Hi, we have a new one. An integrator is setting up a daily inspection round at one customer's quarry and needs a drone for it. There's no runway, and the far face is too distant for an ordinary multicopter. They want a box-wing VTOL drone, electric, with four rotors: straight up from a flat hard deck, across on its wings, and straight down again. It carries the customer's 1 kg sensor, an 80 mm cube that bolts on with four M3 screws on a 60 mm square. I need 18 minutes of cruise at 23 m/s after two minutes of hover, with a fifth of the charge still left. They only fly in dry weather.

It lives in a shelter on site, in a bay 2.5 m wide and 1.4 m long, rotors included. One person lifts it out, so keep it under 9 kg without the sensor. The site's chargers are for 44.4 V lithium packs, so use that voltage. The crew changes packs between flights and shouldn't need tools for it. They must also be able to make every motor and servo dead by hand, from a spot well away from the blades, while the telemetry stays on.

We'd build about 40 a year. It's a premium product, so good parts are fine, but there's no money for moulds at that number. We're a small machining and printing shop, and we have no laminating room, so don't plan on laying up skins here.

The designer's answer:

## What the quarry round asks for

I budget 8 kg empty, so 9 kg or 88 N at take-off. Printed skins may bring it to about 10.2 kg or 100 N (an estimate), so I check the lift rotors at that weight too.

- **Energy.** 44.4 V × 10 Ah = 444 Wh, of which 355 Wh may be used. Two minutes of hover at 26 A take 38 Wh, and 18 minutes at 900 W take 270 Wh. That makes 308 Wh.
- **Wing.** The wings and canard give 0.45 m². At a lift coefficient of 0.85 they stall near 19.5 m/s at 9 kg.
- **Payload.** 1 kg at 3 g is 30 N on its door.

## Four rotors, two jobs

| Option | For | Against |
|---|---|---|
| Four equal 406 mm rotors, all tilting | One rotor type | Ideal hover power 730 W; four tilt drives |
| Four fixed lift rotors and a pusher | No tilting | A fifth rotor, where four are asked for; four stand still in cruise |
| **Two 766 mm lift rotors, two tilting 406 mm propellers** | Ideal hover power 490 W; the propellers work in both modes | Two rotor types, two tilt drives |

The lift rotors go in the wing-tip joints, 1,500 mm apart, so they need no booms. Over the blades this is 2 × (750 + 383) = 2,266 mm. The propellers tilt about an axis 483 mm further forward. With the centre of gravity 100 mm ahead of the lift axes, the lift rotors carry 79% of the weight. In balance, full thrust is 2 × 73 / 0.79 = 185 N, or 1.85 times the heavier weight.

Each canard half tilts whole, with its motor. A fixed canard would block about a sixth of the propeller's disc in hover.

## A rotor with a wing joint through it

A motor with a turning shaft could not tie the two wings together. So a fixed titanium post, 25 mm across at its bearings and 19 mm inside, runs from the lower wing to the upper one. A frameless stator sits on it and the bell turns round it on two 6805 bearings. The phase leads run inside the post.

Each blade pulls 1.6 kN at 3,200 rpm. Its 10 mm root sits in a milled fork on a titanium sleeve of 8 mm. Half the pull at each cheek bends the sleeve with about 800 N × 4.5 mm / 45 mm³ = 80 MPa, and the M4 screw inside only clamps. Hall sensors under the bell let the controller park the blades spanwise for cruise.

If the lower wing alone carried 73 N at its tip, its 14 × 12 mm carbon spar would see 73 × 554 / 124 = 326 MPa where the joiner ends. The upper wing shares that load.

## Tilting the canard

A standard servo turns a titanium spindle through 1:1 gears. The motor shaft's line crosses the tilt axis, so thrust adds no tilting torque. Thrust does bend the spindle: with bearings 28 mm apart, 37 N × 286.5 mm / 28 mm = 379 N, and with the thrust itself the outer 6802 carries 416 N.

| Axis | Needs | Has, rated / peak |
|---|---|---|
| Lift rotor, hover at 10.2 kg | 1.5 N m | 1.6 / 3 |
| Lift rotor, full thrust | 2.7 N m | 1.6 / 3 |
| Propeller, cruise | 0.54 N m | 0.6 / 0.9 |
| Propeller, full thrust | 0.8 N m | 0.6 / 0.9 |
| Tilt, weight and air | about 0.4 N m | 1.1 / 3.2 |
| Elevator | 0.17 N m | 0.35 / 1.05 |
| Aileron, rudder | under 0.1 N m | 0.35 / 1.05 |

The rotor torques assume 65% of ideal efficiency at thrust, and cruise assumes 85% in the motor. So the lift motor's 0.1 N m to spare in hover isn't shown. Cruise is taken at 9 kg; using all 39 Wh left at 10.2 kg would need 0.54 × 1,030 / 900 = 0.62 N m, over the rating. Drag and motor heat have to be worked out, and larger motors chosen if these fall short. The tilt torque is an estimate, still to be tested. Flap torques take the full dynamic pressure of 324 Pa at half the flap's chord.

A stalled flap servo pulls on the flap's printed horn with 1.05 N m / (18 mm × cos 25°) = 64 N. At full throw this bends the horn's slanted arm with a lever of 7.3 mm. An arm 4.9 mm wide, square to its length, would see 64 N × 7.3 mm / 10 mm³ = 47 MPa, about what printed nylon breaks at. So the arm is 8.3 mm wide at its narrowest, which makes it 64 N × 7.3 mm / 28.6 mm³ = 16 MPa, and a rib carries it on inside the flap.

## Making 40 without moulds or lay-up

Skins are sintered nylon, split into lengths under 0.4 m and bonded, with bought carbon tubes in the wings, canards and fin. Wing panels are printed with the span upright, for a true section. Every closed cell needs a way out for powder.

| Pieces | Material | Process, and what it asks |
|---|---|---|
| Body, wings, fin, flaps, canards, pods | PA12 | Powder printing; 0.85 mm wing skins, 1 mm body walls |
| Lift and propeller blades | Phenolic laminate | Milled on both sides; flat roots |
| Bells, covers, bases, sockets | Aluminium 6061-T6 | Turned; in bell and cover, bearing seat and thread in one chucking |
| Blade rings, tilt blocks | Aluminium 6061-T6 | Milled; bores in line |
| Propeller hubs; plates | Aluminium 7075-T6 | Milled; cut from sheet, then drilled |
| Posts, spindles, sleeves | Titanium grade 2 | Turned |
| Cradles; tilt gears | Aluminium 6061-T6 | Turned; turned and hobbed, the pinion's blind spline rotary-broached |
| Cooling plates | Aluminium 5052-H32 | Cut from sheet |
| Payload door, avionics tray | Phenolic laminate | Cut from sheet |
| Pushrods | Stainless 304 | Bent wire |

The propeller motors, the lift motors' stators and magnet rings, servos, bearings, speed controllers, autopilot, battery and plugs are bought. The circuit boards are drawn bare: their circuits have to be laid out before release.

## Power, leads and the loop plug

All drive power passes one loop plug at the tail's end, which is made thick enough for its socket. On the side of the body the plug would be only about 270 mm from the lift blades' sweep; here it is √(750² + 474²) − 383 = 504 mm. Its two leads pass about 60 mm from the compass, so they are twisted together. The avionics are tapped ahead of the plug and stay on. Lift leads run through the lower wing's nose and the post, and propeller leads through spindle and spar, where they can twist. Plugs at the wing roots and the fin top part the leads.

## Building and servicing it

1. Bond the body sections, then the fin on its two tubes.
2. Slide the lower wings onto the joiner and fit the lift units.
3. Lower the finished upper wing onto both posts and the fin.
4. Fit tilt blocks, canards and propellers, then electronics, battery and covers.

The pack sits under a hatch held by three magnets, with two hook-and-loop straps and one plug. Pressing the hatch's aft end lifts its front.

## Against the brief

- **Payload, 1 kg and 80 mm cube:** met. The door has the 60 mm pattern, in an opening of 111 × 119 mm. At 3 g its 2 mm sheet sees about 15 N × 28 mm / 80 mm³ = 5 MPa, which is little for phenolic laminate. It is blank, and there is no supply for the sensor; whether the integrator adds a window and wiring has to be asked.
- **18 minutes at 23 m/s:** to be tested. It needs 308 of 355 Wh at 9 kg. At 10.2 kg hover takes about 46 Wh, and a 9 Ah pack with its 320 Wh would leave only 4 Wh for the extra drag in cruise. So the pack has 10 Ah, in denser cells that still give 80 A at full thrust. This leaves 355 − 46 − 270 = 39 Wh for that drag and the legs', and only a flight can show whether it is enough.
- **Bay, 2.5 × 1.4 m:** met, at 2.27 × 1.20 m.
- **Under 9 kg empty:** missed by estimate. The budget is 8 kg, but with printed nylon skins, a 2.2 kg pack and 1.2 mm body walls the pieces alone would weigh about 9.15 kg. The denser pack, taken at 1.9 kg, saves 0.3 kg and walls of 1 mm about 0.1 kg, while all the leads add about 0.4 kg: 9.15 − 0.3 − 0.1 + 0.4 = 9.15 kg. The legs below come on top, so over 0.15 kg and the legs' own weight must still be saved. Where has to be worked out, and the result weighed.
- **44.4 V:** met, with 12 cells of 3.7 V.
- **Pack change without tools:** met. Hatch, straps and plug part by hand, and the 84 × 190 mm pack passes an opening of 106 × 253 mm.
- **Drives dead by hand, telemetry on:** met for the power. The plug is 504 mm from turning lift blades. Whether that is far enough, and what its leads do to the compass, is to be tested.
- **Flat deck, dry weather:** to be tested. It stands on its three pads only with the propellers up. The belly has open cooling slots, so no rain.
- **40 a year, no moulds or lay-up:** met. The pieces in the table are printed, machined, cut or bent.
- **Premium cost:** not costed. Parts and hours have to be priced before release.

Weak spots, all still open:

- At 10.2 kg the stall rises to about 21 m/s, close to cruise. A 30° bank makes it 21 / √(cos 30°) = 22.6 m/s, so the autopilot must hold turns to 20°, for 21 / √(cos 20°) = 21.7 m/s. Below 22 m/s it must also start the lift rotors and tilt the propellers up to balance them, which takes charge. Neither is set up yet, and the stall speed, which rests on an assumed lift coefficient, must be measured first.
- Pointing forward, the propellers reach 99 mm below the landing pads. The aircraft must land and stand with them up, and once the plug is out only servo friction holds them there.
- The pads are 118 mm apart and the wing tips clear the deck by about 45 mm, so side wind at landing needs trials. Legs set wider must replace the pads, taller by those 99 mm, 3 mm for a propeller drooped 2 degrees further to its stop, and whatever they bend at landing; their spread has to be worked out.
- The curved wing-tip necks are nylon without a spar and need a stress sum and a load test.
- At full thrust the tilt block may roll about 1 degree in its nylon seat, which takes up part of the canard's 1 mm gap to the body. The roll has to be worked out, and the seat stiffened or the gap widened to suit.
- The lift rotors need a spin test before flight.

The legs and the weight saving are not in the model that follows yet. To do next:

1. Legs, board circuits and prices, and trials of the legs, the loop plug, the horns and the stall guard: the model is not released without them.
2. Empty weight and the 18 minutes: trial aircraft may fly first, once the lift rotors are spin-tested and the necks load-tested, but none is delivered until both are met.

design.py (build123d, millimetres) builds the pieces and their assembly, and ends with product, the parts list, where each made piece names the folder of its shop programs. Its other words: bodies: what moves as one, the first standing still; joins: how the copies of a body hold; joints: a tree, each at 0 in the pose drawn; loops: pins that close a linkage; couples: gears, screws, belts and cables; cables: drawn only; order: each copy with the way it comes from, and how far; show: about six seconds of the product at work; yearly: how many are made in a year; spec: the ratings, loads, sizes and flows of such a product; drives: what moves each axis; tools: tool points with their payload; balances: it walks, flies, swims or balances. Part 1 of 4:

FILE: design.py
"""Box-wing VTOL drone: two lift rotors in the wing-tip joints, two propellers on a tilting canard.

x runs to port, y aft from the lift axes, z up. Airframe pieces are built where they fly, on the port side.
"""
import math
from collections import namedtuple
from functools import cache

from build123d import *


BODY = [  # y, half width, top, belly, corner radius
    (-698, 22, 128, 122, 2.5), (-694, 33, 135, 116, 8), (-675, 49, 148, 101, 15), (-640, 66, 166, 82, 18),
    (-590, 80, 183, 69, 18), (-541, 86, 194, 64, 18), (-464, 86, 202, 62, 18), (-400, 86, 203, 62, 18),
    (-337, 86, 203, 62, 18), (-185, 86, 203, 62, 18), (0, 86, 203, 62, 18), (110, 86, 203, 68, 18),
    (150, 85, 202, 74, 18), (200, 83, 201, 83, 18), (280, 79, 199, 100, 18), (350, 71, 196, 118, 18),
    (410, 58, 190, 137, 17), (455, 40, 182, 152, 11), (468, 32, 178, 156, 8), (474, 27, 176, 158, 6)]
NOSE_Y, BAY_Y, CENTRE_Y, TAIL_Y, END_Y = BODY[0][0], BODY[8][0], BODY[9][0], BODY[12][0], BODY[-1][0]
SIDE_X, DECK_Z, BELLY_Z = BODY[9][1:4]
BODY_WALL, FRAME_T, SPIGOT_L, BOND = 1, 2, 10, 0.1  # BOND: glue line a side
SEAM = 0.4  # gap round hatch and cover
COVER_Y, COVER_END, COVER_Z, COVER_RS, SHELF_X = BODY[5][0], BAY_Y - 4, 180, (8, 16), 74
BROW_Z = COVER_Z + COVER_RS[1]  # above it the strip behind the cover is part of the bay section
COVER_MAGNETS = [(s * 76, y) for s in (1, -1) for y in (-527, -446, -365)]
HATCH_W, HATCH_L, HATCH_R, HATCH_Y, HATCH_SEAT = 117, 274, 16, -34, 199
HATCH_PIVOT, HATCH_TIP, HATCH_RIB_X = 22, 7, 44  # its ledge falls away behind the pivot: 25 N on the aft end lifts the front by 23
HATCH_MAGNETS = [(0, HATCH_Y - HATCH_L / 2 + 5.5), *((s * (HATCH_W / 2 - 5), HATCH_PIVOT - 5) for s in (1, -1))]
MAGNET_D, MAGNET_H = 6, 3
INSERT_D, INSERT_L = 4, 4  # brass inserts M3
PANEL_T, PANEL_EDGE = 2, 6  # flush belly panels, and their screws from the edge
COOLER_SIZE, COOLER_YS = (104, 84), (-404, -98)
DOOR_SIZE, DOOR_Y = (120, 128), -263
ESC_X, ESC_SIZE, ESC_HOLES = 22, (30, 58, 14), 40
PAD_D, PAD_H, PAD_X = 16, 6, 59
PITOT_D, PITOT_L, PITOT_Z = 4, 40, 125  # flush in the tip of the nose
STATIC_Z, BARB_D, BARB_L = 142, 3, 8  # a static port in each flat side of the bay
ARMING_Z, ARMING_SIZE, ARMING_HOLES, ARMING_FLANGE = 167, (24, 13, 18), 32, (41, 14, 4)  # XT90 socket on the tail's end, 504 from the lift blades

# ---- Equipment, all of it
TRAY_T = 2
DECK_SIZE, DECK_Y, DECK_HOLES, BRACKET_Z, DAMPER_H = (132, 90), -402, (116, 76), 130, 8
AVIONICS_Z = BRACKET_Z + DAMPER_H + TRAY_T
AUTOPILOT_AT, RADIO_AT, AIRSPEED_AT, TEE_AT = (0, -392), (42, -396), (0, -434), (12, -360)
GNSS_D, GNSS_Y, GNSS_Z, TAIL_FRAME_Y = 40, 243, 178, 268  # the compass lies in the tail, 220 from the nearest magnet
AUTOPILOT_SIZE, RADIO_SIZE, AIRSPEED_SIZE = (38, 55, 17), (24, 42, 12), (26, 16, 9)
TRAY_SIZE, TRAY_Z, TRAY_FRAMES, TRAY_SCREW_X, TRAY_SCREW_YS = (91.4, 249), 106, (-151, 78), 49, (-151, -21, 78)
TRAY_HOLE_DS = (4, 3.4, 4)  # the middle pair of screws locates the tray, and the end pairs have room for the shrinkage of two prints
TRAY_WALL, TRAY_SIDE_H, TRAY_END_HS, BATTERY_PLAY = 1.5, 10, (22, 40), 0.3
BATTERY_SIZE, BATTERY_Y, STRAP_YS, STRAP_W, STRAP_T = (84, 190, 72), -61, (-118, -36), 20, 1.2
BOARD_HOLES, BOARD_Y, BOARD_T, BOARD_BOSS, STANDOFF_L = (72, 42), 65, 1.6, 8, 25
POWER_BOARD, SERVO_BOARD = (102, 50), (80, 76)  # their front edges lie in line
POWER_Z = TRAY_Z + TRAY_T + BOARD_BOSS
SERVO_BOARD_Z, HEAVY_Z = POWER_Z + BOARD_T + STANDOFF_L, POWER_Z + BOARD_T + 17
PLUG_SIZE, PLUG_Z, PLUG_DEPTH, PLUG_PITCH, CONTACT_D, CONTACT_REACH = (21, 10, 28), 172, 8, 11, 4.5, 6  # XT90-S
WING_PLUG, SERVO_PLUG, SOCKET_WALL, SOCKET_L, SERVO_WAY = (8, 26, 20), (2.6, 8, 14), 1, 14, 9  # thick, wide, long; a servo plug passes every servo way
# Where leads meet the boards; those of the port side are mirrored
WIRE_HOLE, WIRE_PADS = 4.4, {"minus": (-20, 18), "plus": (-9.5, 18), "to arming": (1, 18), "armed": (16, 18)}  # 6 mm2
ESC_SOCKETS, ESC_PITCH, MONITOR_SOCKET = {"propeller": (46, 8.5), "lift": (46, -8.5)}, 7.2, (-27, 2)  # XT60
SOCKETS = {"elevator": (35, 11.3), "aileron": (35, 0), "tilt": (35, -11.3), "lift": (27, -20), "propeller": (18, -20)}
RUDDER_SOCKET, SUPPLY_SOCKET, LOOM_SOCKET = (35, 40), (0, 38), (0, -20)

# bank: how far the section has turned up; rise: nose above tail; full: 0 an aerofoil, 1 a circle
Foil = namedtuple("Foil", "x z bank lead trail thick camber rise full wall")
LIFT_X, LIFT_Z, LIFT_H, COLLAR_D = 750, 202, 86, 59
SKIN, EDGE = 0.85, 1  # skin, and trailing edge
LOWER = [Foil(SIDE_X, 83, 0, -77, 89, 28, 10.5, 5, 0, SKIN), Foil(685, 105, 0, -76, 59, 18, 5.5, 1, 0, SKIN),
         Foil(714, 106.5, 16, -70, 59, 17, 4.5, 0, 0, 1.4), Foil(738, 116, 48, -55, 56, 16.5, 3, 0, 0, 1.8),
         Foil(749, 138, 80, -34, 51, 16, 1, 0, 0, 1.8), Foil(LIFT_X, 165, 90, -29, 46, 19, 0, 0, 0.1, 2),
         Foil(LIFT_X, 186, 90, -29, 39, 38, 0, 0, 0.6, 3), Foil(LIFT_X, LIFT_Z, 90, -COLLAR_D / 2, COLLAR_D / 2, COLLAR_D, 0, 0, 1, 3)]
UPPER = [Foil(41, 377, 0, 333, 497, 21, 6, 0, 0, SKIN), Foil(685, 375, 0, 46, 178, 17.5, 4.5, 0, 0, SKIN),
         Foil(711, 373.5, -16, 29, 162, 17, 4, 0, 0, 1.4), Foil(733, 364, -48, 7, 122, 16, 2.5, 0, 0, 1.8),
         Foil(745, 348, -76, -13, 76, 16, 1, 0, 0, 1.8), Foil(LIFT_X, 323, -90, -25, 51, 18.5, 0, 0, 0.1, 2),
         Foil(LIFT_X, 303, -90, -27, 39, 37, 0, 0, 0.6, 3), Foil(LIFT_X, LIFT_Z + LIFT_H, -90, -COLLAR_D / 2, COLLAR_D / 2, COLLAR_D, 0, 0, 1, 3)]
FIN = [Foil(180, 0, 0, 255, 434.5, 25, 0, 0, 0, SKIN), Foil(377, 0, 0, 334, 448.5, 16.5, 0, 0, 0, SKIN)]  # lying, x is height
FIN_UP, FIN_TOP = Rot(0, -90, 0), 369
LOWER_JOINT, UPPER_JOINTS = 430, (134, 450)  # where panels are bonded
# Spars, ribs, ducts and joiners, as (x, y) on the camber line
LOWER_SPAR, LOWER_SPAR_D, LOWER_DUCT = ((SIDE_X + 1, -27), (690, -38)), 14, ((SIDE_X, -52), (690, -55))
UPPER_SPAR, UPPER_SPAR_D = ((46, 380), (686, 76)), 12
FIN_SPARS, FIN_SPAR_D, FIN_DUCT = (((112, 305), (327, 341)), ((108, 284), (260, 309.5))), 8, ((180, 306.5), (326, 333))
LOWER_RIBS = [(87, 2), (142, 1.5), (197, 2), (265, 1.5), (360, 1.5), (LOWER_JOINT, 5), (515, 1.5), (600, 1.5), (686, 12)]  # x, thickness
UPPER_RIBS = [(44, 1.5), (88, 1.5), (UPPER_JOINTS[0], 5), (210, 1.5), (375, 1.5), (UPPER_JOINTS[1], 5), (530, 1.5), (610, 1.5), (682, 14)]
FIN_RIBS = [(202, 3), (256, 3), (364, 22)]
JOINER_D, JOINER_L, JOINER_Y, JOINER_Z = 16, 392, -7, 96
JOINER_SEATS, SEAT_YS = ((SIDE_X, 102), (176, 198)), (-37, 4)  # solid round joiner and spar, 3.2 at the least over and under the bore
PEG_D, PEG_L, LOWER_PEG_Y, UPPER_PEG_YS = 5, 6, 24, (382, 229)  # they set the twist where panels are bonded
CROSS_D, CROSS_L, CROSS_Y, CROSS_Z = 8, 266, 408, 381.5
CROSS_SEATS = [(40, 49, 368), (86, 90, 349)]  # from x, to x, front: solid round the upper spar and the cross spar
TONGUE_SIZE, TONGUE_Y, TONGUE_Z, TONGUE_SCREW_X = (20, 16, 10), 26, 86, 73
LEAD_Y, LEAD_Z, RUDDER_LEAD = 10.5, 92, (190, 347)  # where the aileron lead leaves the root, and the rudder lead the fin
WING_PLUG_Z, FIN_PLUG_Y = 89.5, 346
TENON_SIZE, TENON_Y, TENON_SCREWS, TENON_SCREW_Z = (5, 32, 13), 371, (363, 379), 362
COLLAR_PCD, COLLAR_T, FLOAT = 44, 8, 2  # FLOAT: each post socket slides so far in or out, and is set to its post in a dry fit

# ---- Control surfaces: ends of the hinge (x, y), end gap, place of the servo, its lean, hinge lugs, throw
Flap = namedtuple("Flap", "wing start end gap servo lean lugs throw")
AILERON = Flap(tuple(LOWER), (155, 46), (679, 42), 0.8, 175, 0, (70, 205, 380), 20)
ELEVATOR = Flap(tuple(UPPER), (146, 391.5), (642, 156), 2.1, 190, 6, (90, 220, 420), 25)
RUDDER = Flap(tuple(FIN), (202, 374), (364, 401), 1.2, 100, 6, (75,), 25)
HINGE_D, HINGE_HOLE, HINGE_DEPTH, NOSE_R, WEB_GAP, LUG_W, LUG_D = 2, 2.3, 3.6, 2.2, 3.9, 5, 4.4
ROD_L, ROD_D, ROD_R, ROD_X, ROD_END, HORN_L, HORN_X, HORN_T = 38, 2, 3, 7.3, -1.5, 18, 1.5, 2.5  # linkage
WING_SERVO = (30, 10, 32, 6)  # chordwise, thick, spanwise, axis from its front
LID_SCREWS = [(-36.5, -37), (8.5, -20)]
FLAP_PLUG = 12  # long flaps are bonded from two halves

# ---- Lift unit
POST_D, POST_BORE, POST_ENDS, STATOR_BORE, POST_COLLAR, POST_TIP = 25, 19, (-4, 84), 28, 31, 24.92
KEY_D, KEY_L, KEY_Z, KEY_SLOT = 2, 5, -2, (2.1, 3.5)  # a dowel in the base lines up the post's cross holes
LIFT_BEARING, LIFT_BEARING_ZS, THRUST_H = (25, 37, 7), (14.5, 57), 2
WAVE_D, WAVE_BORE, WAVE_T, WAVE_H = 31.6, 26.4, 0.4, 1.6  # wave washer: 3 high when free, 50 N as fitted
STATOR_D, STATOR_Z, STACK, MAGNET_RING_D = 66, 34, 12, 75
BASE_D, BASE_H, BASE_WALL, BASE_FLOOR, BASE_BOSS, BOSS_TOP, PILOT_D, PILOT_H = 57, 19, 2, 3.5, 31, 12, 30, 4
RIM_D, RIM_H, BASE_VENTS, BASE_VENT_D, DRIVER_D = 59, 2.5, 24, 4, 7
CROSS_ZS, CROSS_SEAT, CROSS_HOLE, LEAD_HOLE_Z, LEAD_HOLE_D, GROMMET_BORE = (8, 76), 15, 3.4, 27, 9, 7.5
BELL_D, BELL_Z, BELL_TOP, BOSS_D, LIP_D, THREAD_D, THREAD_L = 80, 22, 57, 43, 33, 77, 11
VENT_R, VENT_W, VENT_ARC, VENTS = 26, 5, 30, 6
RING_D, RING_Z, RING_ROOF, RING_TOP, RING_FLAT, RING_EDGE = 96, 46, 64, 67, 42, 3
RING_SCREWS, RING_SEAT_Z, SCREW_SLOT_W, SCREW_SLOT_ARC, SKIRT_D, RING_COVE = (66, 14), 63.5, 6, 30, 95, 4
LUG_R, LUG_END, LUG_T, JAW_T, JAW_W = 60, 14, 8, 4.5, 36  # lug and jaw are one fork, for a blade's 1.6 kN at full speed
LIFT_BOLT, LIFT_EYE, SLEEVE_BORE, SLEEVE_SEAT, SLEEVE_FLANGE, PIN_PLAY = 4, 8, 4.3, 3.5, (12, 2.5), 0.03
FORK_PLAY = 0.1  # a blade's root slides into its fork, and the bolt draws the jaw up to it
BLADE_Z, LAG = 46, 2
SOCKET_D, SOCKET_Z, SOCKET_FLANGE, SHOULDER_D, SLIP = 34, 69, 83, 28.4, 0.02  # SLIP: play of a bearing ring in or on its seat
COLLAR_SINK = 0.3  # the collar screws lie clear under the sensor board
SENSOR_RS, SENSOR_ARC, SENSOR_R, SENSOR_SCREW_R, SENSOR_SCREW_ANGLES, SENSOR_PLUG_ANGLE, SENSOR_T, SENSOR_WAY = (16.2, 26), 74, 21, 23, (-22, 66), -58, 1, 6.5
LIFT_BLADE = [(72, 13, -13, 0, 0, 10, 10, 0), (94, 13.5, -13.5, 2, 1, 8, 4.5, 0), (110, 18, -23, 4, -2, 6.6, 1.6, 0.5), (126, 22.5, -35, 5, -8, 6, 0.9, 1.5),
              (160, 28, -36, 6.5, -8, 6, 0.8, 2), (210, 31, -35, 7, -6, 5.5, 0.8, 2), (270, 28, -30, 6, -4, 4.5, 0.8, 1.8),
              (330, 21, -22, 4, -1.5, 3.4, 0.8, 1.2), (383, 11.5, -12, 2, -0.5, 2.2, 0.8, 0.5)]
PROP_BLADE = [(42, 9, -9, 0, 0, 8, 8, 0), (55, 12.5, -11, 1.5, -0.5, 6.2, 3.5, 0), (66, 15.5, -15, 4, -3.5, 5, 1.5, 0.4), (77, 17.5, -23.5, 5.5, -8, 4.4, 0.9, 1),
              (100, 18.5, -21.5, 6, -6, 4.2, 0.8, 1.2), (135, 16, -17, 5, -3, 3.4, 0.8, 1), (170, 11.5, -11.5, 4, -0.5, 2.6, 0.8, 0.6),
              (203, 6.5, -6.5, 2.5, 0, 1.8, 0.8, 0.3)]  # 16 x 8 inches: 8 N at 23 m/s and 6,700 rpm
LIFT_ROOT, PROP_ROOT = LIFT_BLADE[0][5], PROP_BLADE[0][5]

# ---- Canard, pod and propeller
TILT_Y, TILT_Z, TILT_RANGE, POD_X, MOTOR_Y = -483, 160, 100, 366, -492
CANARD = [Foil(SIDE_X + 1, 156, 0, -532, -412, 18, 4, 0, 0, SKIN), Foil(POD_X, 157, 0, -529, -429, 16, 3, 0, 0, SKIN)]
CANARD_RIBS = [(88, 8), (150, 1.5), (210, 1.5), (270, 1.5), (352, 40)]
STUB = [Foil(x, TILT_Z, 0, lead, trail, thick, 0, 0, 0.6, 0) for x, lead, trail, thick in
        ((380, -516, -448, 16), (388, -515, -458, 16), (395, -514, -473, 15), (400, -512, -485, 12), (403, -507, -493, 6))]
POD = [(25, 0), (24.4, -14), (22, -30), (16, -48), (10, -58), (0, -63)]  # radius, z from the motor's foot
KEY_HOLE_D = 6  # in the pod, one behind each motor screw
MOTOR_D, MOTOR_L, MOTOR_FOOT, MOTOR_SEAT, MOTOR_PCD, MOTOR_RIBS, MOTOR_VENTS = 50, 55, 13, 57, 30, 7, 18
CRADLE_D, CRADLE_T, STEM_D, STEM_L, MOTOR_LEAD_R, MOTOR_LEAD_D, SPAR_PAST, STEM_WAY = 46, 3, 22, 19, 17, 8, 7, 9
DOG_W, DOG_L, POD_PEG_D, POD_PEG_Z, POD_PEG_END = 4, 3, 4, -32, -30  # dogs clock the canard on its spindle, a peg the pod on the canard
HUB_D, HUB_L, ARM_R, ARM_W, ARM_T, HUB_PCD, CLOCK = 22, 7, 33, 13, 4, 15, 9.8
PROP_EYE, PIVOT_HOLE, PIVOT_SEAT = 6, 3.2, 1.8  # a sleeve in both cheeks bears a blade's 1 kN
# Tilt drive, z outboard from the block's inner face
BLOCK_X, BLOCK_L, BLOCK_D, BLOCK_LIP, FLANGE_T, EAR_Y, EAR_DROP, EAR_H = 48, 34, 30, 21, 7, 24, 6, 16
SEAT_L, SADDLE_DROP, GUSSET_X = 6, 16, 60  # the block's seat in the nose, and the saddle and gussets that tie it to both frames
TILT_BEARING, TILT_BEARING_ZS, NOSE_D, CANARD_SPAR_D = (15, 24, 5), (1, 29), 17.6, 12  # NOSE_D bears on the inner rings only
SPAR_SOCKET = CANARD_SPAR_D + BOND
MODULE, TEETH, FACE, GEAR_Z, BACKLASH, WHEEL_HUB, WHEEL_SCREW_Z = 1, 36, 8, -20, 0.1, 29, -6
CENTRES = MODULE * TEETH
STOP_R, STOP_ANGLE, STOP_D, STOP_L = 16.5, 67, 3, 16  # the head of the wheel's screw meets a pin 2 degrees past each end of the range
SERVO_CASE, SERVO_AXIS, SERVO_EARS, SERVO_UP, SERVO_HOLES = (40.4, 20, 36.7), 10.1, (54.5, 2.5), 10, (49.5, 10)  # standard servo
SERVO_NOTCH = (3.5, 4.4)  # the servo's lead passes here as the case goes in
SPLINE_D, SPLINE_ROOT, SPLINE_TEETH, SPLINE_ZS, SPLINE_PLAY = 5.9, 5.44, 25, (11.6, 15.4), 0.06  # 25-tooth servo spline

UP, DOWN = (Align.CENTER, Align.CENTER, Align.MIN), (Align.CENTER, Align.CENTER, Align.MAX)
CUT, KEEP = Mode.SUBTRACT, Mode.INTERSECT


# ======================================================================== Shared shapes

def block(x0, x1, y0, y1, z0, z1):
    return Solid.make_box(abs(x1 - x0), abs(y1 - y0), abs(z1 - z0), Plane((min(x0, x1), min(y0, y1), min(z0, z1))))


def rod(a, b, d, past=0):
    """A round bar from a to b, running past both."""
    way = (Vector(b) - Vector(a)).normalized()
    level = Vector(0, 0, 1).cross(way) if abs(way.Z) < 0.9 else None
    return Solid.make_cylinder(d / 2, (Vector(b) - Vector(a)).length + 2 * past, Plane(Vector(a) - way * past, x_dir=level, z_dir=way))


def oval(a, b, d, wide, across_):
    """A slotted way from a to b, wide in the direction across_."""
    with BuildPart() as way:
        with BuildSketch(Plane(a, x_dir=across_, z_dir=Vector(b) - Vector(a))):
            SlotOverall(wide, d)
        extrude(amount=(Vector(b) - Vector(a)).length)
    return way.part


def turned(*profile):
    """A solid of revolution about z from (radius, z) corners."""
    with BuildPart() as part:
        with BuildSketch(Plane.XZ):
            with BuildLine():
                Polyline(*profile, close=True)
            make_face()
        revolve()
    return part.part


def polar(r, angle):
    return r * math.cos(math.radians(angle)), r * math.sin(math.radians(angle))


def corners(w, h):
    return [(x * w / 2, y * h / 2) for x in (1, -1) for y in (-1, 1)]


def diagonals(pcd):
    return [polar(pcd / 2, 45 + 90 * k) for k in range(4)]


def faired(rows, sizes, first=0, last=-1, pitch=14):
    """Rows at even steps from one row to another, on curves that never overshoot; sizes: the columns that are lengths."""
    steps = [max(abs(b[i] - a[i]) for i in sizes) for a, b in zip(rows, rows[1:])]
    rates = [[(v - u) / h for u, v in zip(a, b)] for a, b, h in zip(rows, rows[1:], steps)]
    slopes = [rates[0], *([2 * p * q / (p + q) if p * q > 0 else 0 for p, q in zip(a, b)] for a, b in zip(rates, rates[1:])), rates[-1]]
    start, end = sum(steps[:first]), sum(steps[:last % len(rows)])
    count, out = max(round((end - start) / pitch), 1), []
    for i in range(count + 1):
        s, k = start + (end - start) * i / count, 0
        while k < len(steps) - 1 and s > steps[k]:
            s, k = s - steps[k], k + 1
        t, h = s / steps[k], steps[k]
        out.append([(1 + 2 * t) * (1 - t) ** 2 * a + t * (1 - t) ** 2 * h * p + t * t * (3 - 2 * t) * b + t * t * (t - 1) * h * q
                    for a, b, p, q in zip(rows[k], rows[k + 1], slopes[k], slopes[k + 1])])
    return out


def body_section(y, half, top, belly, r):
    plane = Plane((0, y, (top + belly) / 2), (1, 0, 0), (0, -1, 0))
    outline = Wire.make_rect(2 * half, top - belly)
    return plane * outline.fillet_2d(r, outline.vertices())


@cache
def hull(y0, y1, inset=0):
    """The body between two of its stations, or the room that lies inset under its skin."""
    stations = [row[0] for row in BODY]
    rows = faired(BODY, range(4), stations.index(y0), stations.index(y1))
    sections = []
    for k, (y, half, top, belly, r) in enumerate(rows):
        a, b = rows[max(k - 1, 0)], rows[min(k + 1, len(rows) - 1)]
        dx, dt, db = (inset * math.hypot(1, (b[i] - a[i]) / (b[0] - a[0])) for i in (1, 2, 3))
        sections.append(body_section(y, half - dx, top - dt, belly + db, r - max(dx, dt, db)))
    return Solid.make_loft(sections)


def body_at(y, inset):
    _, half, top, belly, r = min(faired(BODY, range(4), pitch=0.5), key=lambda row: abs(row[0] - y))
    return body_section(y, half - inset, top - inset, belly + inset, r - inset)


def sleeve(y0, y1, inset):
    return Solid.make_loft([body_at(y0, inset), body_at(y1, inset)], ruled=True)


def foil_height(f, s, side):
    """Height over the chord at the fraction s of it: side 1 on top, 0 on the camber line, -1 below."""
    naca = 5 * (0.2969 * math.sqrt(s) - 0.126 * s - 0.3516 * s ** 2 + 0.2843 * s ** 3 - 0.1036 * s ** 4)
    half = f.thick * ((1 - f.full) * naca + f.full * math.sqrt(max(s - s * s, 0))) + EDGE / 2 * s ** (2 + 20 * f.full)
    return f.rise * (0.5 - s) + f.camber * 3.94 * s * (1 - s) * (1.25 - s / 2) + side * half


def foil_section(f, hollow=False):
    """An aerofoil with a blunt tail, or the room inside its wall."""
    reach = math.pi * (0.8 + 0.2 * f.full)
    share = lambda u: (1 - math.cos(u * reach)) / (1 - math.cos(reach))
    point = lambda u: Vector(f.lead + share(u) * (f.trail - f.lead), foil_height(f, share(u), math.copysign(1, u)))
    tail = 1
    while hollow and point(tail).Y - point(-tail).Y < 2 * f.wall * (1 + 2 * f.full) + 1.6:
        tail -= 0.0005
    points, (cos, sin) = [], polar(1, f.bank)
    for u in (tail * k / 14 for k in range(-14, 15)):
        p = point(u)
        if hollow:
            way = (point(u + 1e-4) - point(u - 1e-4)).normalized()
            p += Vector(way.Y, -way.X) * f.wall
        points.append(Vector(f.x - p.Y * sin, p.X, f.z + p.Y * cos))
    return Wire([Edge.make_spline(points, parameters=list(range(29))), Edge.make_line(points[-1], points[0])])


def station(wing, x):
    """The section of a wing's straight part at x."""
    t = (x - wing[0].x) / (wing[1].x - wing[0].x)
    return Foil(*(a + (b - a) * t for a, b in zip(wing[0], wing[1])))


def on_wing(wing, x, y, side=0):
    f = station(wing, x)
    return Vector(x, y, f.z + foil_height(f, (y - f.lead) / (f.trail - f.lead), side))


def line_in(wing, ends):
    return [on_wing(wing, *end) for end in ends]


def panel(wing, x0, x1, hollow=False):
    return Solid.make_loft([foil_section(station(wing, x), hollow) for x in (x0, x1)], ruled=True)


def tip_panel(wing, x0, hollow=False):
    """A wing from x0 outward, round its neck to the collar."""
    rows = [station(wing, x0), station(wing, wing[1].x - 30), *wing[1:]]
    return Solid.make_loft([foil_section(Foil(*row), hollow) for row in faired(rows, (0, 1, 3, 4, 5), pitch=11)])


def frame_at(origin, z, x=None):
    return Plane(origin, x_dir=x, z_dir=z).location


def other(place):
    """The starboard place of a piece that is symmetric about its own XZ plane, or mirrored in it."""
    p = Plane(place)
    origin, x, z = (Vector(-v.X, v.Y, v.Z) for v in (p.origin, p.x_dir, p.z_dir))
    return frame_at(origin, z, x)


def both(*places):
    return [*places, *map(other, places)]


def mirrored(part, plane=Plane.YZ):
    with BuildPart() as copy:
        add(part)
        mirror(about=plane, mode=Mode.REPLACE)
    return copy.part


# ======================================================================== Body

def frame(y, top, *windows):
    """A bulkhead up to top, with windows (x, z, width, height)."""
    with BuildPart() as plate:
        with BuildSketch(Plane.XZ.offset(-y)):
            with Locations((0, top)):
                Rectangle(2 * SIDE_X, top, align=(Align.CENTER, Align.MAX))
            for x, z, w, h in windows:
                with Locations((x, z)):
                    RectangleRounded(w, h, 8, mode=CUT)
        extrude(amount=FRAME_T / 2, both=True)
    return plate.part


def spigot(y, way):
    """The lip that enters the next section, on a ring inside this one."""
    with BuildPart() as lip:
        add(sleeve(y - way * FRAME_T, y, BODY_WALL / 2))
        add(sleeve(y, y + way * SPIGOT_L, BODY_WALL + 2 * BOND))
        add(sleeve(y - way * FRAME_T, y + way * SPIGOT_L, 2 * BODY_WALL + 2 * BOND), mode=CUT)
    return lip.part


def panel_screws(size, y=0):
    return [(a, y + b) for a, b in corners(size[0] - 2 * PANEL_EDGE, size[1] - 2 * PANEL_EDGE)]


def panel_rim(size, y):
    with BuildPart() as rim:
        with BuildSketch(Plane.XY.offset(BELLY_Z)):
            with Locations((0, y)):
                RectangleRounded(size[0] + 4, size[1] + 4, PANEL_EDGE + 2)
        extrude(amount=PANEL_T + 1.6)
        with Locations(*[(a, b, BELLY_Z) for a, b in panel_screws(size, y)]):
            Cylinder(4.5, PANEL_T + 6, align=UP)
    return rim.part


def panel_opening(size, y):
    with BuildPart() as opening:
        with BuildSketch(Plane.XY.offset(BELLY_Z)):
            with Locations((0, y)):
                Rectangle(size[0] - 9, size[1] - 9)
            with Locations(*panel_screws(size, y)):
                Rectangle(11, 11, mode=CUT)
                Circle(INSERT_D / 2)
        extrude(amount=10)
        with BuildSketch(Plane.XY.offset(BELLY_Z + PANEL_T)):
            with Locations((0, y)):
                RectangleRounded(size[0] + 0.6, size[1] + 0.6, PANEL_EDGE + 0.3)
        extrude(amount=-PANEL_T - 1)
    return opening.part


def louvres(y, z):
    """Cooling slots in the belly"""
    with BuildPart() as slots:
        with BuildSketch(Plane.XY.offset(z)):
            with Locations((0, y)), GridLocations(12, 0, 4, 1):
                SlotOverall(28, 4, rotation=90)
        extrude(amount=12, both=True)
    return slots.part


def deck_holes():
    return [(a, DECK_Y + b) for a, b in corners(*DECK_HOLES)]


def ear_holes():
    return [(a, TILT_Y + b) for a, b in corners(2 * BLOCK_X + FLANGE_T, 2 * EAR_Y)]


def tray_holes():
    return [(s * TRAY_SCREW_X, y) for s in (1, -1) for y in TRAY_SCREW_YS]


@cache
def nose_room():
    return hull(BODY[1][0], BAY_Y, BODY_WALL)


def cover_outline(gap):
    """The forward cover's opening seen from the side, less a gap."""
    with BuildPart() as outline:
        with BuildSketch(Plane.YZ) as side:
            with Locations(((COVER_Y + COVER_END) / 2, COVER_Z - SEAM + gap)):
                Rectangle(COVER_END - COVER_Y - 2 * gap, 40, align=(Align.CENTER, Align.MIN))
            for end, r in zip((0, -1), COVER_RS):
                fillet(side.vertices().group_by(Axis.Y)[0].sort_by(Axis.X)[end], r - gap)
        extrude(amount=100, both=True)
    return outline.part


def make_nose_section():
    ear_z, shelf_z, seat_x = TILT_Z - EAR_DROP, COVER_Z - SEAM, BLOCK_X + BLOCK_L
    with BuildPart() as fittings:
        add(frame(COVER_Y - FRAME_T / 2 - 0.5, DECK_Z, (0, 128, 136, 98)))
        for y in (TILT_Y - EAR_Y, TILT_Y + EAR_Y):
            add(frame(y, ear_z, (0, 108, 76, 60), (64, 89, 22, 18), (-64, 89, 22, 18)))
            add(block(-SIDE_X, SIDE_X, y - 3, y + 3, ear_z - 5, ear_z))  # a bead: in cruise the two blocks push against each other through it
            with BuildSketch(Plane.XZ.offset(-y)):
                Polygon((GUSSET_X, ear_z), (SIDE_X, ear_z), (SIDE_X, shelf_z - 2), (SHELF_X, shelf_z - 2), align=None)
                mirror(about=Plane.YZ)
            extrude(amount=FRAME_T / 2, both=True)
        with Locations(*[(x, y, ear_z) for x, y in ear_holes()]):
            Cylinder(4.5, 14, align=DOWN)
        for s in (1, -1):
            add(rod((s * (seat_x - SEAT_L), TILT_Y, TILT_Z), (s * SIDE_X, TILT_Y, TILT_Z), BLOCK_D + 6))
            add(block(s * (seat_x - SEAT_L), s * SIDE_X, TILT_Y - EAR_Y, TILT_Y + EAR_Y, TILT_Z - SADDLE_DROP, TILT_Z))
            add(block(s * SHELF_X, s * SIDE_X, COVER_Y - 1, BAY_Y - SPIGOT_L - 1, shelf_z - 2, shelf_z))
        for x, y in COVER_MAGNETS:
            add(block(math.copysign(71, x), math.copysign(SIDE_X, x), y - 5, y + 5, shelf_z - 5, shelf_z))
        for x, y in deck_holes():
            add(block(x - math.copysign(5, x), math.copysign(SIDE_X, x), y - 4.5, y + 4.5, BRACKET_Z - 7, BRACKET_Z))
        add(panel_rim(COOLER_SIZE, COOLER_YS[0]))
        add(rod((0, NOSE_Y, PITOT_Z), (0, NOSE_Y + 24, PITOT_Z), PITOT_D + 3.5))
    with BuildPart() as room:
        add(nose_room())
        add(fittings.part, mode=CUT)
    with BuildPart() as nose:
        add(hull(NOSE_Y, BAY_Y))
        add(room.part, mode=CUT)
        add([cover_outline(0), block(-100, 100, COVER_END - 1, BAY_Y + 1, BROW_Z, DECK_Z + 1)], mode=CUT)
        add(panel_opening(COOLER_SIZE, COOLER_YS[0]), mode=CUT)
        add(louvres(-585, 69), mode=CUT)
        add(rod((-seat_x, TILT_Y, TILT_Z), (seat_x, TILT_Y, TILT_Z), BLOCK_D + 0.3), mode=CUT)  # pilots of the tilt blocks
        add(rod((-100, TILT_Y, TILT_Z), (100, TILT_Y, TILT_Z), 19.5), mode=CUT)
        add(rod((0, NOSE_Y, PITOT_Z), (0, NOSE_Y + PITOT_L, PITOT_Z), PITOT_D + 2 * BOND, 1), mode=CUT)
        with Locations(*[(x, y, ear_z) for x, y in ear_holes()], *[(x, y, BRACKET_Z) for x, y in deck_holes()]):
            Cylinder(INSERT_D / 2, 8, align=DOWN, mode=CUT)
        with Locations(*[(x, y, shelf_z) for x, y in COVER_MAGNETS]):
            Cylinder(MAGNET_D / 2 + BOND, MAGNET_H, align=DOWN, mode=CUT)
    return nose.part


def make_forward_cover():
    seat = COVER_Z - SEAM
    with BuildPart() as room:
        add(nose_room())
        for x, y in COVER_MAGNETS:
            add(block(math.copysign(71, x), math.copysign(SIDE_X, x), y - 5, y + 5, seat - 1, DECK_Z), mode=CUT)
    with BuildPart() as cover:
        add(hull(NOSE_Y, BAY_Y))
        add(room.part, mode=CUT)
        add(cover_outline(SEAM), mode=KEEP)
        for x, y in COVER_MAGNETS:  # feet, each with a lip that drops inside the shelf
            s = math.copysign(1, x)
            add(block(s * 69, s * 82, y - 5, y + 5, seat, COVER_Z + 2))
            add(block(s * 69, s * 70.7, y - 5, y + 5, seat - 3, seat))
        with Locations(*[(x, y, seat) for x, y in COVER_MAGNETS]):
            Cylinder(MAGNET_D / 2 + BOND, MAGNET_H, align=UP, mode=CUT)
    return cover.part


def make_bay_section():
    with BuildPart() as bay:
        add(sleeve(COVER_END, CENTRE_Y, 0))
        add([sleeve(BAY_Y, CENTRE_Y, BODY_WALL), sleeve(COVER_END, BAY_Y, 2 * BODY_WALL), block(-100, 100, COVER_END - 1, BAY_Y, 0, BROW_Z + BOND)], mode=CUT)
        add([spigot(BAY_Y, -1), spigot(CENTRE_Y, 1), panel_rim(DOOR_SIZE, DOOR_Y)])
        add(panel_opening(DOOR_SIZE, DOOR_Y), mode=CUT)
        for s in (1, -1):  # static ports, each with a barb for its hose
            inner, barb = (s * (SIDE_X - BODY_WALL), DOOR_Y, STATIC_Z), (s * (SIDE_X - BARB_L), DOOR_Y, STATIC_Z)
            add(rod(inner, barb, BARB_D + 1))
            add([rod(inner, barb, BARB_D - 1), rod(inner, barb, 1.2, 2)], mode=CUT)
    return bay.part


def hatch_recess(grow, sink=0):
    """The room over the hatch's ledge, which falls away behind the pivot."""
    seat, fall = HATCH_SEAT - sink, 100 * math.tan(math.radians(HATCH_TIP))
    with BuildPart() as recess:
        with BuildSketch(Plane.XY.offset(DECK_Z + 1)):
            with Locations((0, HATCH_Y)):
                RectangleRounded(HATCH_W + 2 * grow, HATCH_L + 2 * grow, HATCH_R + grow)
        extrude(amount=-20)
        add(across(HERE, -SIDE_X, SIDE_X, (CENTRE_Y, 210), (CENTRE_Y, seat), (HATCH_PIVOT, seat), (HATCH_PIVOT + 100, seat - fall), (HATCH_PIVOT + 100, 210)), mode=KEEP)
    return recess.part


def socket_block(plug, grow=0, deeper=0):
    """The outside of a plug's socket, under its mouth."""
    x, y = (side / 2 + SOCKET_WALL + grow for side in plug[:2])
    return block(-x, x, -y, y, -SOCKET_L - deeper, 0)


def socket_seat(plug):
    """The pocket that a socket is bonded in, and the way for its leads."""
    return [socket_block(plug, BOND), socket_block(plug, -SOCKET_WALL, 3)]


def make_centre_section():
    tongue_l, tongue_w, tongue_h = TONGUE_SIZE
    sockets = [(place, plug) for frame_, plug in ((WING_SOCKET, WING_PLUG), (AILERON_SOCKET, SERVO_PLUG)) for place in both(frame_)]
    with BuildPart() as fittings:
        for y in TRAY_FRAMES:
            add(frame(y, TRAY_Z, (0, 85, 72, 26), (66, 88, 22, 22), (-66, 88, 22, 22)))
        add(frame(JOINER_Y, TRAY_Z))
        add(rod((-SIDE_X, JOINER_Y, JOINER_Z), (SIDE_X, JOINER_Y, JOINER_Z), JOINER_D + 3.5))
        for s in (1, -1):
            add(rod((s * (SIDE_X - 7), JOINER_Y, JOINER_Z), (s * SIDE_X, JOINER_Y, JOINER_Z), JOINER_D + 9))
            add(block(s * (SIDE_X - tongue_l - 2), s * SIDE_X, TONGUE_Y - tongue_w / 2 - 2, TONGUE_Y + tongue_w / 2 + 2, TONGUE_Z - 4, TONGUE_Z + tongue_h + 2))
            add(rod((s * TONGUE_SCREW_X, TONGUE_Y, BELLY_Z), (s * TONGUE_SCREW_X, TONGUE_Y, TONGUE_Z), 10))
            add(block(s * (TRAY_SCREW_X - 4), s * (TRAY_SCREW_X + 4), TRAY_SCREW_YS[1], JOINER_Y, TRAY_Z - 8, TRAY_Z))
        with Locations(*[(x, y, TRAY_Z) for x, y in tray_holes()]):
            Cylinder(4.5, 9, align=DOWN)
        add([place * socket_block(plug, 1.3, 1) for place, plug in sockets])
        add(panel_rim(COOLER_SIZE, COOLER_YS[1]))
        add(hatch_recess(2, 1.6))
    with BuildPart() as room:
        add(hull(CENTRE_Y, TAIL_Y, BODY_WALL))
        add(fittings.part, mode=CUT)
    with BuildPart() as centre:
        add(hull(CENTRE_Y, TAIL_Y))
        add(room.part, mode=CUT)
        add(spigot(TAIL_Y, 1))
        add(hatch_recess(SEAM), mode=CUT)
        with BuildSketch(Plane.XY.offset(HATCH_SEAT)):
            with Locations((0, HATCH_Y)):
                RectangleRounded(HATCH_W - 11, HATCH_L - 21, PANEL_EDGE)
        extrude(amount=-16, mode=CUT)
        with Locations(*[(x, y, HATCH_SEAT) for x, y in HATCH_MAGNETS]):
            Cylinder(4.4, MAGNET_H + 1.2, align=DOWN)
            Cylinder(MAGNET_D / 2 + BOND, MAGNET_H, align=DOWN, mode=CUT)
        add(panel_opening(COOLER_SIZE, COOLER_YS[1]), mode=CUT)
        add(rod((-100, JOINER_Y, JOINER_Z), (100, JOINER_Y, JOINER_Z), JOINER_D + 0.3), mode=CUT)
        add([place * cut for place, plug in sockets for cut in socket_seat(plug)], mode=CUT)
        for s in (1, -1):
            add(block(s * (SIDE_X - tongue_l - 0.5), s * 90, TONGUE_Y - tongue_w / 2 - 0.2, TONGUE_Y + tongue_w / 2 + 0.2, TONGUE_Z, TONGUE_Z + tongue_h + 0.4), mode=CUT)
            with Locations((s * TONGUE_SCREW_X, TONGUE_Y, TONGUE_Z - 4)):
                Cylinder(3.3, 30, align=DOWN, mode=CUT)
                Cylinder(1.7, 5, align=UP, mode=CUT)
        with Locations(*[(x, y, TRAY_Z) for x, y in tray_holes()]):
            Cylinder(INSERT_D / 2, 5, align=DOWN, mode=CUT)
    return centre.part


def make_hatch():
    depth, pivot, magnets = DECK_Z - HATCH_SEAT - BODY_WALL, HATCH_PIVOT - HATCH_Y, [(x, y - HATCH_Y) for x, y in HATCH_MAGNETS]
    with BuildPart() as hatch:
        with BuildSketch():
            RectangleRounded(HATCH_W, HATCH_L, HATCH_R)
        extrude(amount=DECK_Z - HATCH_SEAT)
        with BuildSketch():  # two pockets leave a rim and a cross rib
            with GridLocations(0, HATCH_L / 2 - 6.5, 1, 2):
                RectangleRounded(HATCH_W - 11, HATCH_L / 2 - 9.5, 10)
        extrude(amount=depth, mode=CUT)
        end = HATCH_L / 2 - 8
        for x in (HATCH_RIB_X, -HATCH_RIB_X):  # ribs, deepest at the pivot
            add(across(HERE, x - 0.8, x + 0.8, (-end, depth), (-end, 0), (8 - end, 0), (pivot, -8), (end - 8, 0), (end, 0), (end, depth)))
        with Locations(*magnets):
            Cylinder(4.6, depth, align=UP)
            Cylinder(MAGNET_D / 2 + BOND, MAGNET_H, align=UP, mode=CUT)
    return hatch.part


def fin_line(ends):
    return [Vector(0, y, z) for z, y in ends]


def fin_duct():
    """The way of both elevator leads and their plugs, in the lying fin."""
    return oval(*FIN_DUCT, 7, 11, (0, 0, 1))


def make_tail_section():
    with BuildPart() as fittings:  # sleeves for the fin spars, down to the floor
        add(frame(TAIL_FRAME_Y, DECK_Z, (0, 142, 120, 60)))
        half = GNSS_D / 2 + 1  # a shelf under the roof for the positioning unit
        add(block(-half - BODY_WALL, half + BODY_WALL, GNSS_Y - half, TAIL_FRAME_Y, GNSS_Z - BODY_WALL, DECK_Z))
        add(block(-half, half, GNSS_Y - half, TAIL_FRAME_Y - FRAME_T / 2, GNSS_Z, DECK_Z), mode=CUT)
        for spar in FIN_SPARS:
            add(rod(*fin_line(spar), FIN_SPAR_D + 3.4, past=20))
    with BuildPart() as room:
        add(hull(TAIL_Y, BODY[-2][0], BODY_WALL))
        add(fittings.part, mode=CUT)
    with BuildPart() as tail:
        add(hull(TAIL_Y, END_Y))
        add(room.part, mode=CUT)
        for spar in FIN_SPARS:
            add(rod(*fin_line(spar), FIN_SPAR_D + 2 * BOND), mode=CUT)
        add([FIN_UP * fin_duct(), FIN_UP * rod(RUDDER_LEAD, servo_outlet(RUDDER), SERVO_WAY)], mode=CUT)
        add(louvres(220, 87), mode=CUT)
        with Locations(ARMING_FRAME):
            Box(ARMING_SIZE[0] + 0.5, ARMING_SIZE[1] + 0.5, 12, align=DOWN, mode=CUT)
        with Locations(*arming_screws()):
            Cylinder(INSERT_D / 2, 9, align=DOWN, mode=CUT)
    return tail.part


# ======================================================================== Wings, fin and control surfaces

def hinge_ends(flap):
    return [on_wing(flap.wing, *end, 1) - Vector(0, 0, HINGE_DEPTH) for end in (flap.start, flap.end)]


def hinge_frame(flap):
    """x along the hinge from its inner end, y aft, z toward the smooth side."""
    a, b = hinge_ends(flap)
    return frame_at(a, (b - a).cross(Vector(0, 0, 1).cross(b - a)), b - a)


def link_frame(flap):
    """On the hinge at the servo's face; the servo's axis lies ROD_L ahead."""
    return hinge_frame(flap) * Pos(flap.servo, 0, 0) * Rot(flap.lean, 0, 0)


def hinge_rod(flap):
    """Where the hinge rod starts and ends: it is pushed in from the root, or from the top of the fin."""
    a, b = hinge_ends(flap)
    at = lambda x: a + (b - a) * ((x - a.X) / (b.X - a.X))
    return {AILERON: (at(SIDE_X + 0.5), at(b.X + 8)), ELEVATOR: (at(UPPER_JOINTS[0] + 1), at(b.X + 8)), RUDDER: (at(FIN_TOP - 0.5), at(a.X - 4))}[flap]


def aft_of(flap, ahead, x0, x1):
    """All that lies behind a line ahead of the hinge, from x0 to x1."""
    slope = (flap.end[1] - flap.start[1]) / (flap.end[0] - flap.start[0])
    y = lambda x: flap.start[1] + slope * (x - flap.start[0]) - ahead * math.hypot(1, slope)
    return Solid.extrude(Face(Wire.make_polygon([(x0, y(x0), -50), (x1, y(x1), -50), (x1, 600, -50), (x0, 600, -50)])), (0, 0, 500))


def across(place, x0, x1, *outline):
    """A prism along x of a place, from (y, z) corners."""
    return place * Solid.extrude(Face(Wire.make_polygon([(x0, y, z) for y, z in outline])), (x1 - x0, 0, 0))


def lid_outline(flap, play=0):
    with BuildPart() as outline:
        with BuildSketch(Plane.XY.offset(-WING_SERVO[1] / 2)):
            with Locations((-14, -29)):
                RectangleRounded(53 + 2 * play, 33 + 2 * play, 2 + play)
        extrude(amount=-15)
    return link_frame(flap) * outline.part


def arm_swing(flap):
    return across(link_frame(flap), -0.1, HORN_X + HORN_T + 1, (-ROD_L - 4.6, 4.5), (-ROD_L + 4.6, 4.5), (-ROD_L + 4.6, -1), (-ROD_L + 13, -19), (-ROD_L - 13, -19), (-ROD_L - 4.6, -1))


def servo_outlet(flap):
    return (link_frame(flap) * Pos(-WING_SERVO[2] + 1, -23, 0)).position


def peg(wing, spar_ends, x, y, play=0):
    """A peg on a panel's outer end that lies along the spar; with play, its hole in the next panel."""
    (a, b), r = line_in(wing, spar_ends), (PEG_D + play) / 2
    return frame_at(on_wing(wing, x, y), b - a) * turned((0, -2), (r, -2), (r, PEG_L - 1), (r - 1, PEG_L + play), (0, PEG_L + play))


def hollow_wing(skin, room, ribs, spars, ducts, flap=None, servo=False, solid=()):
    """A wing's skin less its room; ribs, a shear web on each spar, the rear web and the servo's bed stay."""
    with BuildPart() as inside:
        for (a, b), d in spars:
            add(across(frame_at(a, (0, 0, 1), (b.X - a.X, b.Y - a.Y, 0)), 0, (b - a).length, (-0.5, -40), (0.5, -40), (0.5, 40), (-0.5, 40)))
            add(rod(a, b, d + 4 * BOND, 5), mode=CUT)  # the ribs locate the spar, so the web has a wider glue line
        add([block(x - t / 2, x + t / 2, -600, 600, -50, 450) for x, t in ribs])
        if servo:
            add(link_frame(flap) * block(-42.5, 14.5, -47.5, -10.5, -25, 25))
        if flap:
            add(aft_of(flap, WEB_GAP + 1.2, flap.start[0] - 5 if flap == AILERON else 0, flap.end[0] + 11))
        if solid:
            add(list(solid))
        add(ducts, mode=CUT)
    with BuildPart() as cells:
        add(room)
        add(inside.part, mode=CUT)
    with BuildPart() as wing:
        add(skin)
        add(cells.part, mode=CUT)
    return wing.part


def hinged(part, flap, servo):
    """A wing panel with the bay, lugs and rod hole of its flap, and the servo's pocket."""
    span, place, link = part.bounding_box(), hinge_frame(flap), link_frame(flap)
    chord, thick, long, axis = WING_SERVO
    with BuildPart() as wing:
        add(part)
        add(aft_of(flap, WEB_GAP, flap.start[0], flap.end[0]), mode=CUT)
        for x in flap.lugs:
            if span.min.X < (place * Pos(x, 0, 0)).position.X < span.max.X:
                add(place * rod((x - LUG_W / 2, 0, 0), (x + LUG_W / 2, 0, 0), LUG_D))
                add(across(place, x - LUG_W / 2, x + LUG_W / 2, (-0.8, 1.7), (-4.5, 0), (-4.5, -3), (0, -1.9)))
        start, end = hinge_rod(flap)
        add(rod(start - (end - start).normalized() * 5, end, HINGE_HOLE), mode=CUT)
        if servo:
            add(lid_outline(flap, 0.25), mode=CUT)
            add(link * block(-long - 0.15, 0.15, -ROD_L - axis - 0.15, -ROD_L - axis + chord + 0.15, -thick / 2 - 1, thick / 2), mode=CUT)
            add(arm_swing(flap), mode=CUT)
            add([link * rod((x, y, -6), (x, y, 1.5), 1.7) for x, y in LID_SCREWS], mode=CUT)
    return wing.part


def collar_plate(z, way):
    return block(LIFT_X - 40, LIFT_X + 40, -50, 60, z + way, z - way * COLLAR_T)


def collar_holes(z, way):
    """Pilot, cable ways and insert holes in a collar that faces up (1) or down (-1)"""
    down = lambda x, y, d, deep: rod((LIFT_X + x, y, z + way), (LIFT_X + x, y, z - way * deep), d)
    holes = [down(0, 0, POST_BORE, COLLAR_T + 1), *(down(x, y, INSERT_D, 5.5) for x, y in diagonals(COLLAR_PCD))]
    if way < 0:
        return holes + [oval((LIFT_X, 0, z - 1), (LIFT_X, 0, z + PILOT_H + 0.3), PILOT_D + 0.3, PILOT_D + 0.3 + 2 * FLOAT, (1, 0, 0))]
    outer, half = SENSOR_R + SENSOR_WAY / 2, SENSOR_WAY / 2
    sensor_way = across(Pos(LIFT_X, 0, z) * Rot(0, 0, -90), -half, half, (outer, 1), (outer, -2.5), (outer - 6.5, -COLLAR_T - 1), (5, -COLLAR_T - 1), (5, 1))
    return holes + [down(0, 0, PILOT_D + 0.3, PILOT_H + 0.3), sensor_way]


def lower_ducts():
    return [rod(*line_in(LOWER, LOWER_DUCT), 10, 8), rod((SIDE_X, LEAD_Y, LEAD_Z), servo_outlet(AILERON), SERVO_WAY, 1),
            rod(*line_in(LOWER, ((345, 5), (700, -5))), 8)]


def upper_ducts():
    """Ahead of the spar for the powder, behind it for the elevator lead."""
    (x0, y0), (x1, y1) = UPPER_SPAR
    return [rod(*line_in(UPPER, ((x0, y0 - 20), (x1, y1 - 15))), 8, 14), rod(centre_lead()[0], servo_outlet(ELEVATOR), SERVO_WAY, 4),
            rod(*line_in(UPPER, ((345, 262), (x1, y1 + 24))), 8, 14)]

@cache
def make_port_lower_inner_wing():
    spar, (tongue_l, tongue_w, tongue_h) = line_in(LOWER, LOWER_SPAR), TONGUE_SIZE
    seats = [*(block(*ends, *SEAT_YS, BELLY_Z, DECK_Z) for ends in JOINER_SEATS), block(SIDE_X, SIDE_X + 7, 0, TONGUE_Y + tongue_w / 2 + 2, BELLY_Z, DECK_Z)]
    start, end = hinge_rod(AILERON)
    guide, reach, bore = frame_at(start, end - start), AILERON.start[0] - start.X, (JOINER_D + 0.3) / 2
    shell = hollow_wing(panel(LOWER, SIDE_X, LOWER_JOINT), panel(LOWER, SIDE_X, LOWER_JOINT, True), LOWER_RIBS, [(spar, LOWER_SPAR_D)], lower_ducts(), AILERON, True,
                        [*seats, guide * bar(6, reach)])
    with BuildPart() as wing:
        add(hinged(shell, AILERON, True))
        add(block(SIDE_X - tongue_l, SIDE_X + 1, TONGUE_Y - tongue_w / 2, TONGUE_Y + tongue_w / 2, TONGUE_Z, TONGUE_Z + tongue_h))
        add(peg(LOWER, LOWER_SPAR, LOWER_JOINT, LOWER_PEG_Y))
        add(rod(*spar, LOWER_SPAR_D + 2 * BOND, 6), mode=CUT)
        add(guide * turned((0, -2), (2, -2), (2, reach - 6), (1, reach - 3.5), (0, reach - 3.5)), mode=CUT)  # a wide way leads the hinge rod to its hole
        depth = JOINER_L / 2 + 0.5 - SIDE_X
        add(frame_at((SIDE_X, JOINER_Y, JOINER_Z), (1, 0, 0)) * turned((0, 0), (bore + 0.5, 0), (bore, 0.5), (bore, depth), (0, depth)), mode=CUT)
        add(WING_SOCKET * Pos(0, 0, SOCKET_L) * socket_block(WING_PLUG), mode=CUT)  # room for the plug
        with Locations((TONGUE_SCREW_X, TONGUE_Y, TONGUE_Z)):
            Cylinder(INSERT_D / 2, 7, align=UP, mode=CUT)
    return wing.part


@cache
def make_port_lower_outer_wing():
    spar = line_in(LOWER, LOWER_SPAR)
    shell = hollow_wing(tip_panel(LOWER, LOWER_JOINT), tip_panel(LOWER, LOWER_JOINT, True), LOWER_RIBS, [(spar, LOWER_SPAR_D)], lower_ducts(), AILERON, solid=[collar_plate(LIFT_Z, 1)])
    with BuildPart() as wing:
        add(hinged(shell, AILERON, False))
        add(rod(*spar, LOWER_SPAR_D + 2 * BOND), mode=CUT)
        add([*collar_holes(LIFT_Z, 1), peg(LOWER, LOWER_SPAR, LOWER_JOINT, LOWER_PEG_Y, 2 * BOND)], mode=CUT)
    return wing.part


def upper_peg(k, play=0):
    return peg(UPPER, UPPER_SPAR, UPPER_JOINTS[k], UPPER_PEG_YS[k], play)


@cache
def make_port_upper_inner_wing():
    spar = line_in(UPPER, UPPER_SPAR)
    shell = hollow_wing(panel(UPPER, *UPPER_JOINTS), panel(UPPER, *UPPER_JOINTS, True), UPPER_RIBS, [(spar, UPPER_SPAR_D)], upper_ducts(), ELEVATOR, True)
    with BuildPart() as wing:
        add(hinged(shell, ELEVATOR, True))
        add(upper_peg(1))
        add([rod(*spar, UPPER_SPAR_D + 2 * BOND), upper_peg(0, 2 * BOND)], mode=CUT)
    return wing.part


@cache
def make_port_upper_outer_wing():
    spar, x, z = line_in(UPPER, UPPER_SPAR), UPPER_JOINTS[1], LIFT_Z + LIFT_H
    shell = hollow_wing(tip_panel(UPPER, x), tip_panel(UPPER, x, True), UPPER_RIBS, [(spar, UPPER_SPAR_D)], upper_ducts(), ELEVATOR, solid=[collar_plate(z, -1)])
    with BuildPart() as wing:
        add(hinged(shell, ELEVATOR, False))
        add(rod(*spar, UPPER_SPAR_D + 2 * BOND), mode=CUT)
        add([*collar_holes(z, -1), upper_peg(1, 2 * BOND)], mode=CUT)
    return wing.part


def centre_lead():
    """The elevator lead's way through the centre piece, behind the spar."""
    return [on_wing(UPPER, 134, 360), on_wing(UPPER, 41, 396)]


def make_upper_centre_wing():
    rows = [station(UPPER, UPPER_JOINTS[0]), UPPER[0]]
    rows += [f._replace(x=-f.x) for f in rows[::-1]]
    spar, (tenon_t, tenon_l, tenon_h) = line_in(UPPER, UPPER_SPAR), TENON_SIZE
    ports = [rod(*spar, UPPER_SPAR_D + 2 * BOND)]
    with BuildPart() as ribs:
        add([block(x - t / 2, x + t / 2, 250, 550, 350, 400) for x, t in UPPER_RIBS[:3]])
        add([block(*ends, y, CROSS_Y + 10, 350, 400) for *ends, y in CROSS_SEATS])
        add(block(0, tenon_t / 2 + 1, TENON_Y - tenon_l / 2, TENON_Y + tenon_l / 2, 350, 400))
        add([upper_ducts()[0], rod(*centre_lead(), SERVO_WAY, 6)], mode=CUT)
        mirror(about=Plane.YZ)
    with BuildPart() as cells:
        add(Solid.make_loft([foil_section(f, True) for f in rows], ruled=True))
        add(ribs.part, mode=CUT)
    with BuildPart() as wing:
        add(Solid.make_loft([foil_section(f) for f in rows], ruled=True))
        add(FIN_UP * panel(FIN, FIN_TOP, FIN[1].x))  # saddle on the fin
        add(block(-tenon_t / 2, tenon_t / 2, TENON_Y - tenon_l / 2, TENON_Y + tenon_l / 2, FIN_TOP - tenon_h, FIN_TOP + 1))
        add(cells.part, mode=CUT)
        add([upper_peg(0), upper_peg(0).mirror(Plane.YZ)])
        add(ports + [p.mirror(Plane.YZ) for p in ports], mode=CUT)
        add(rod((-140, CROSS_Y, CROSS_Z), (140, CROSS_Y, CROSS_Z), CROSS_D + 2 * BOND), mode=CUT)
        add([place * Pos(0, 0, 10) * socket_block(SERVO_PLUG, 0.3) for place in both(FIN_SOCKET)], mode=CUT)  # room for the elevator plugs
        add([rod((-4, y, TENON_SCREW_Z), (4, y, TENON_SCREW_Z), INSERT_D) for y in TENON_SCREWS], mode=CUT)
    return wing.part


def make_fin():
    spars, (tenon_t, tenon_l, tenon_h) = [[Vector(x, y, 0) for x, y in spar] for spar in FIN_SPARS], TENON_SIZE
    ducts = [fin_duct(), rod(RUDDER_LEAD, servo_outlet(RUDDER), SERVO_WAY, 1), rod((190, 276, 0), (270, 297, 0), 5)]
    shell = hollow_wing(panel(FIN, FIN[0].x, FIN_TOP), panel(FIN, FIN[0].x, FIN_TOP, True), FIN_RIBS, [], ducts, RUDDER, True)
    with BuildPart() as fin:
        add(hinged(shell, RUDDER, True))
        add(FIN_UP.inverse() * Pos(0, 0, BOND / 2) * hull(TAIL_Y, END_Y), mode=CUT)
        add([rod(*spar, FIN_SPAR_D + 2 * BOND, 0.5) for spar in spars], mode=CUT)
        add([FIN_UP.inverse() * place * cut for place in both(FIN_SOCKET) for cut in socket_seat(SERVO_PLUG)], mode=CUT)
        add(block(FIN_TOP - tenon_h - 0.4, FIN_TOP + 1, TENON_Y - tenon_l / 2 - 0.2, TENON_Y + tenon_l / 2 + 0.2, -tenon_t / 2, tenon_t / 2 + 0.3), mode=CUT)
        for y in TENON_SCREWS:  # from the port side
            add([rod((TENON_SCREW_Z, y, -12), (TENON_SCREW_Z, y, -6), 6.2), rod((TENON_SCREW_Z, y, -7), (TENON_SCREW_Z, y, 0), 3.4)], mode=CUT)
    return fin.part


def flap_cell(flap, x0, x1, inset=0):
    """The room in a flap, behind its nose."""
    wing = [f._replace(wall=f.wall + inset) for f in flap.wing]
    with BuildPart() as cell:
        add(panel(wing, x0, x1, True))
        add(across(hinge_frame(flap), -60, 700, (3.8 + inset, 12), (3.8 + inset, -7), (9.5 + inset, -18), (90, -18), (90, 12)), mode=KEEP)
    return cell.part


@cache
def control_surface(flap, joint=None):
    """A hollow flap with its horn: a bevelled nose with knuckles and lug pockets. The rod's hole is open between the knuckles, for the powder."""
    place, link, length = hinge_frame(flap), link_frame(flap), (hinge_ends(flap)[1] - hinge_ends(flap)[0]).length
    x0, x1 = flap.start[0] + flap.gap, flap.end[0] - flap.gap
    knuckles = [0, *flap.lugs, length]
    cells = [(x0 - 1, joint - 2), (joint, x1 + 1)] if joint else [(x0 - 1, x1 + 1)]
    with BuildPart() as room:
        add([flap_cell(flap, *ends) for ends in cells])
        add(link * block(HORN_X, HORN_X + HORN_T, -20, 17, -20, 20), mode=CUT)  # a rib carries the horn, and is open behind for the powder
    with BuildPart() as surface:
        add(panel(flap.wing, x0, x1))
        add(across(place, -60, length + 60, (-NOSE_R, 12), (-NOSE_R, -1), (7, -18), (90, -18), (90, 12)), mode=KEEP)
        add(link * rod((HORN_X, 0, -HORN_L), (HORN_X + HORN_T, 0, -HORN_L), 5.6))
        add(across(link, HORN_X, HORN_X + HORN_T, (3, -4), (5, -11), (-1.5, -HORN_L + 2), (1, -HORN_L - 2), (9, -HORN_L - 1), (16, -11), (16, -4)))  # 8.3 wide square to the arm, for a stalled servo's 64 N
        add(room.part, mode=CUT)
        add(link * rod((0, 0, -HORN_L), (6, 0, -HORN_L), ROD_D + 0.25), mode=CUT)
        add(place * rod((-20, 0, 0), (length + 20, 0, 0), HINGE_HOLE), mode=CUT)
        add([place * block(x - LUG_W / 2 - 0.3, x + LUG_W / 2 + 0.3, -4, LUG_D / 2 + 0.4, -20, LUG_D / 2 + 0.3) for x in flap.lugs], mode=CUT)
        add([place * block(a + 14, b - 14, -4, 0, -1, 1) for a, b in zip(knuckles, knuckles[1:])], mode=CUT)
    return surface.part
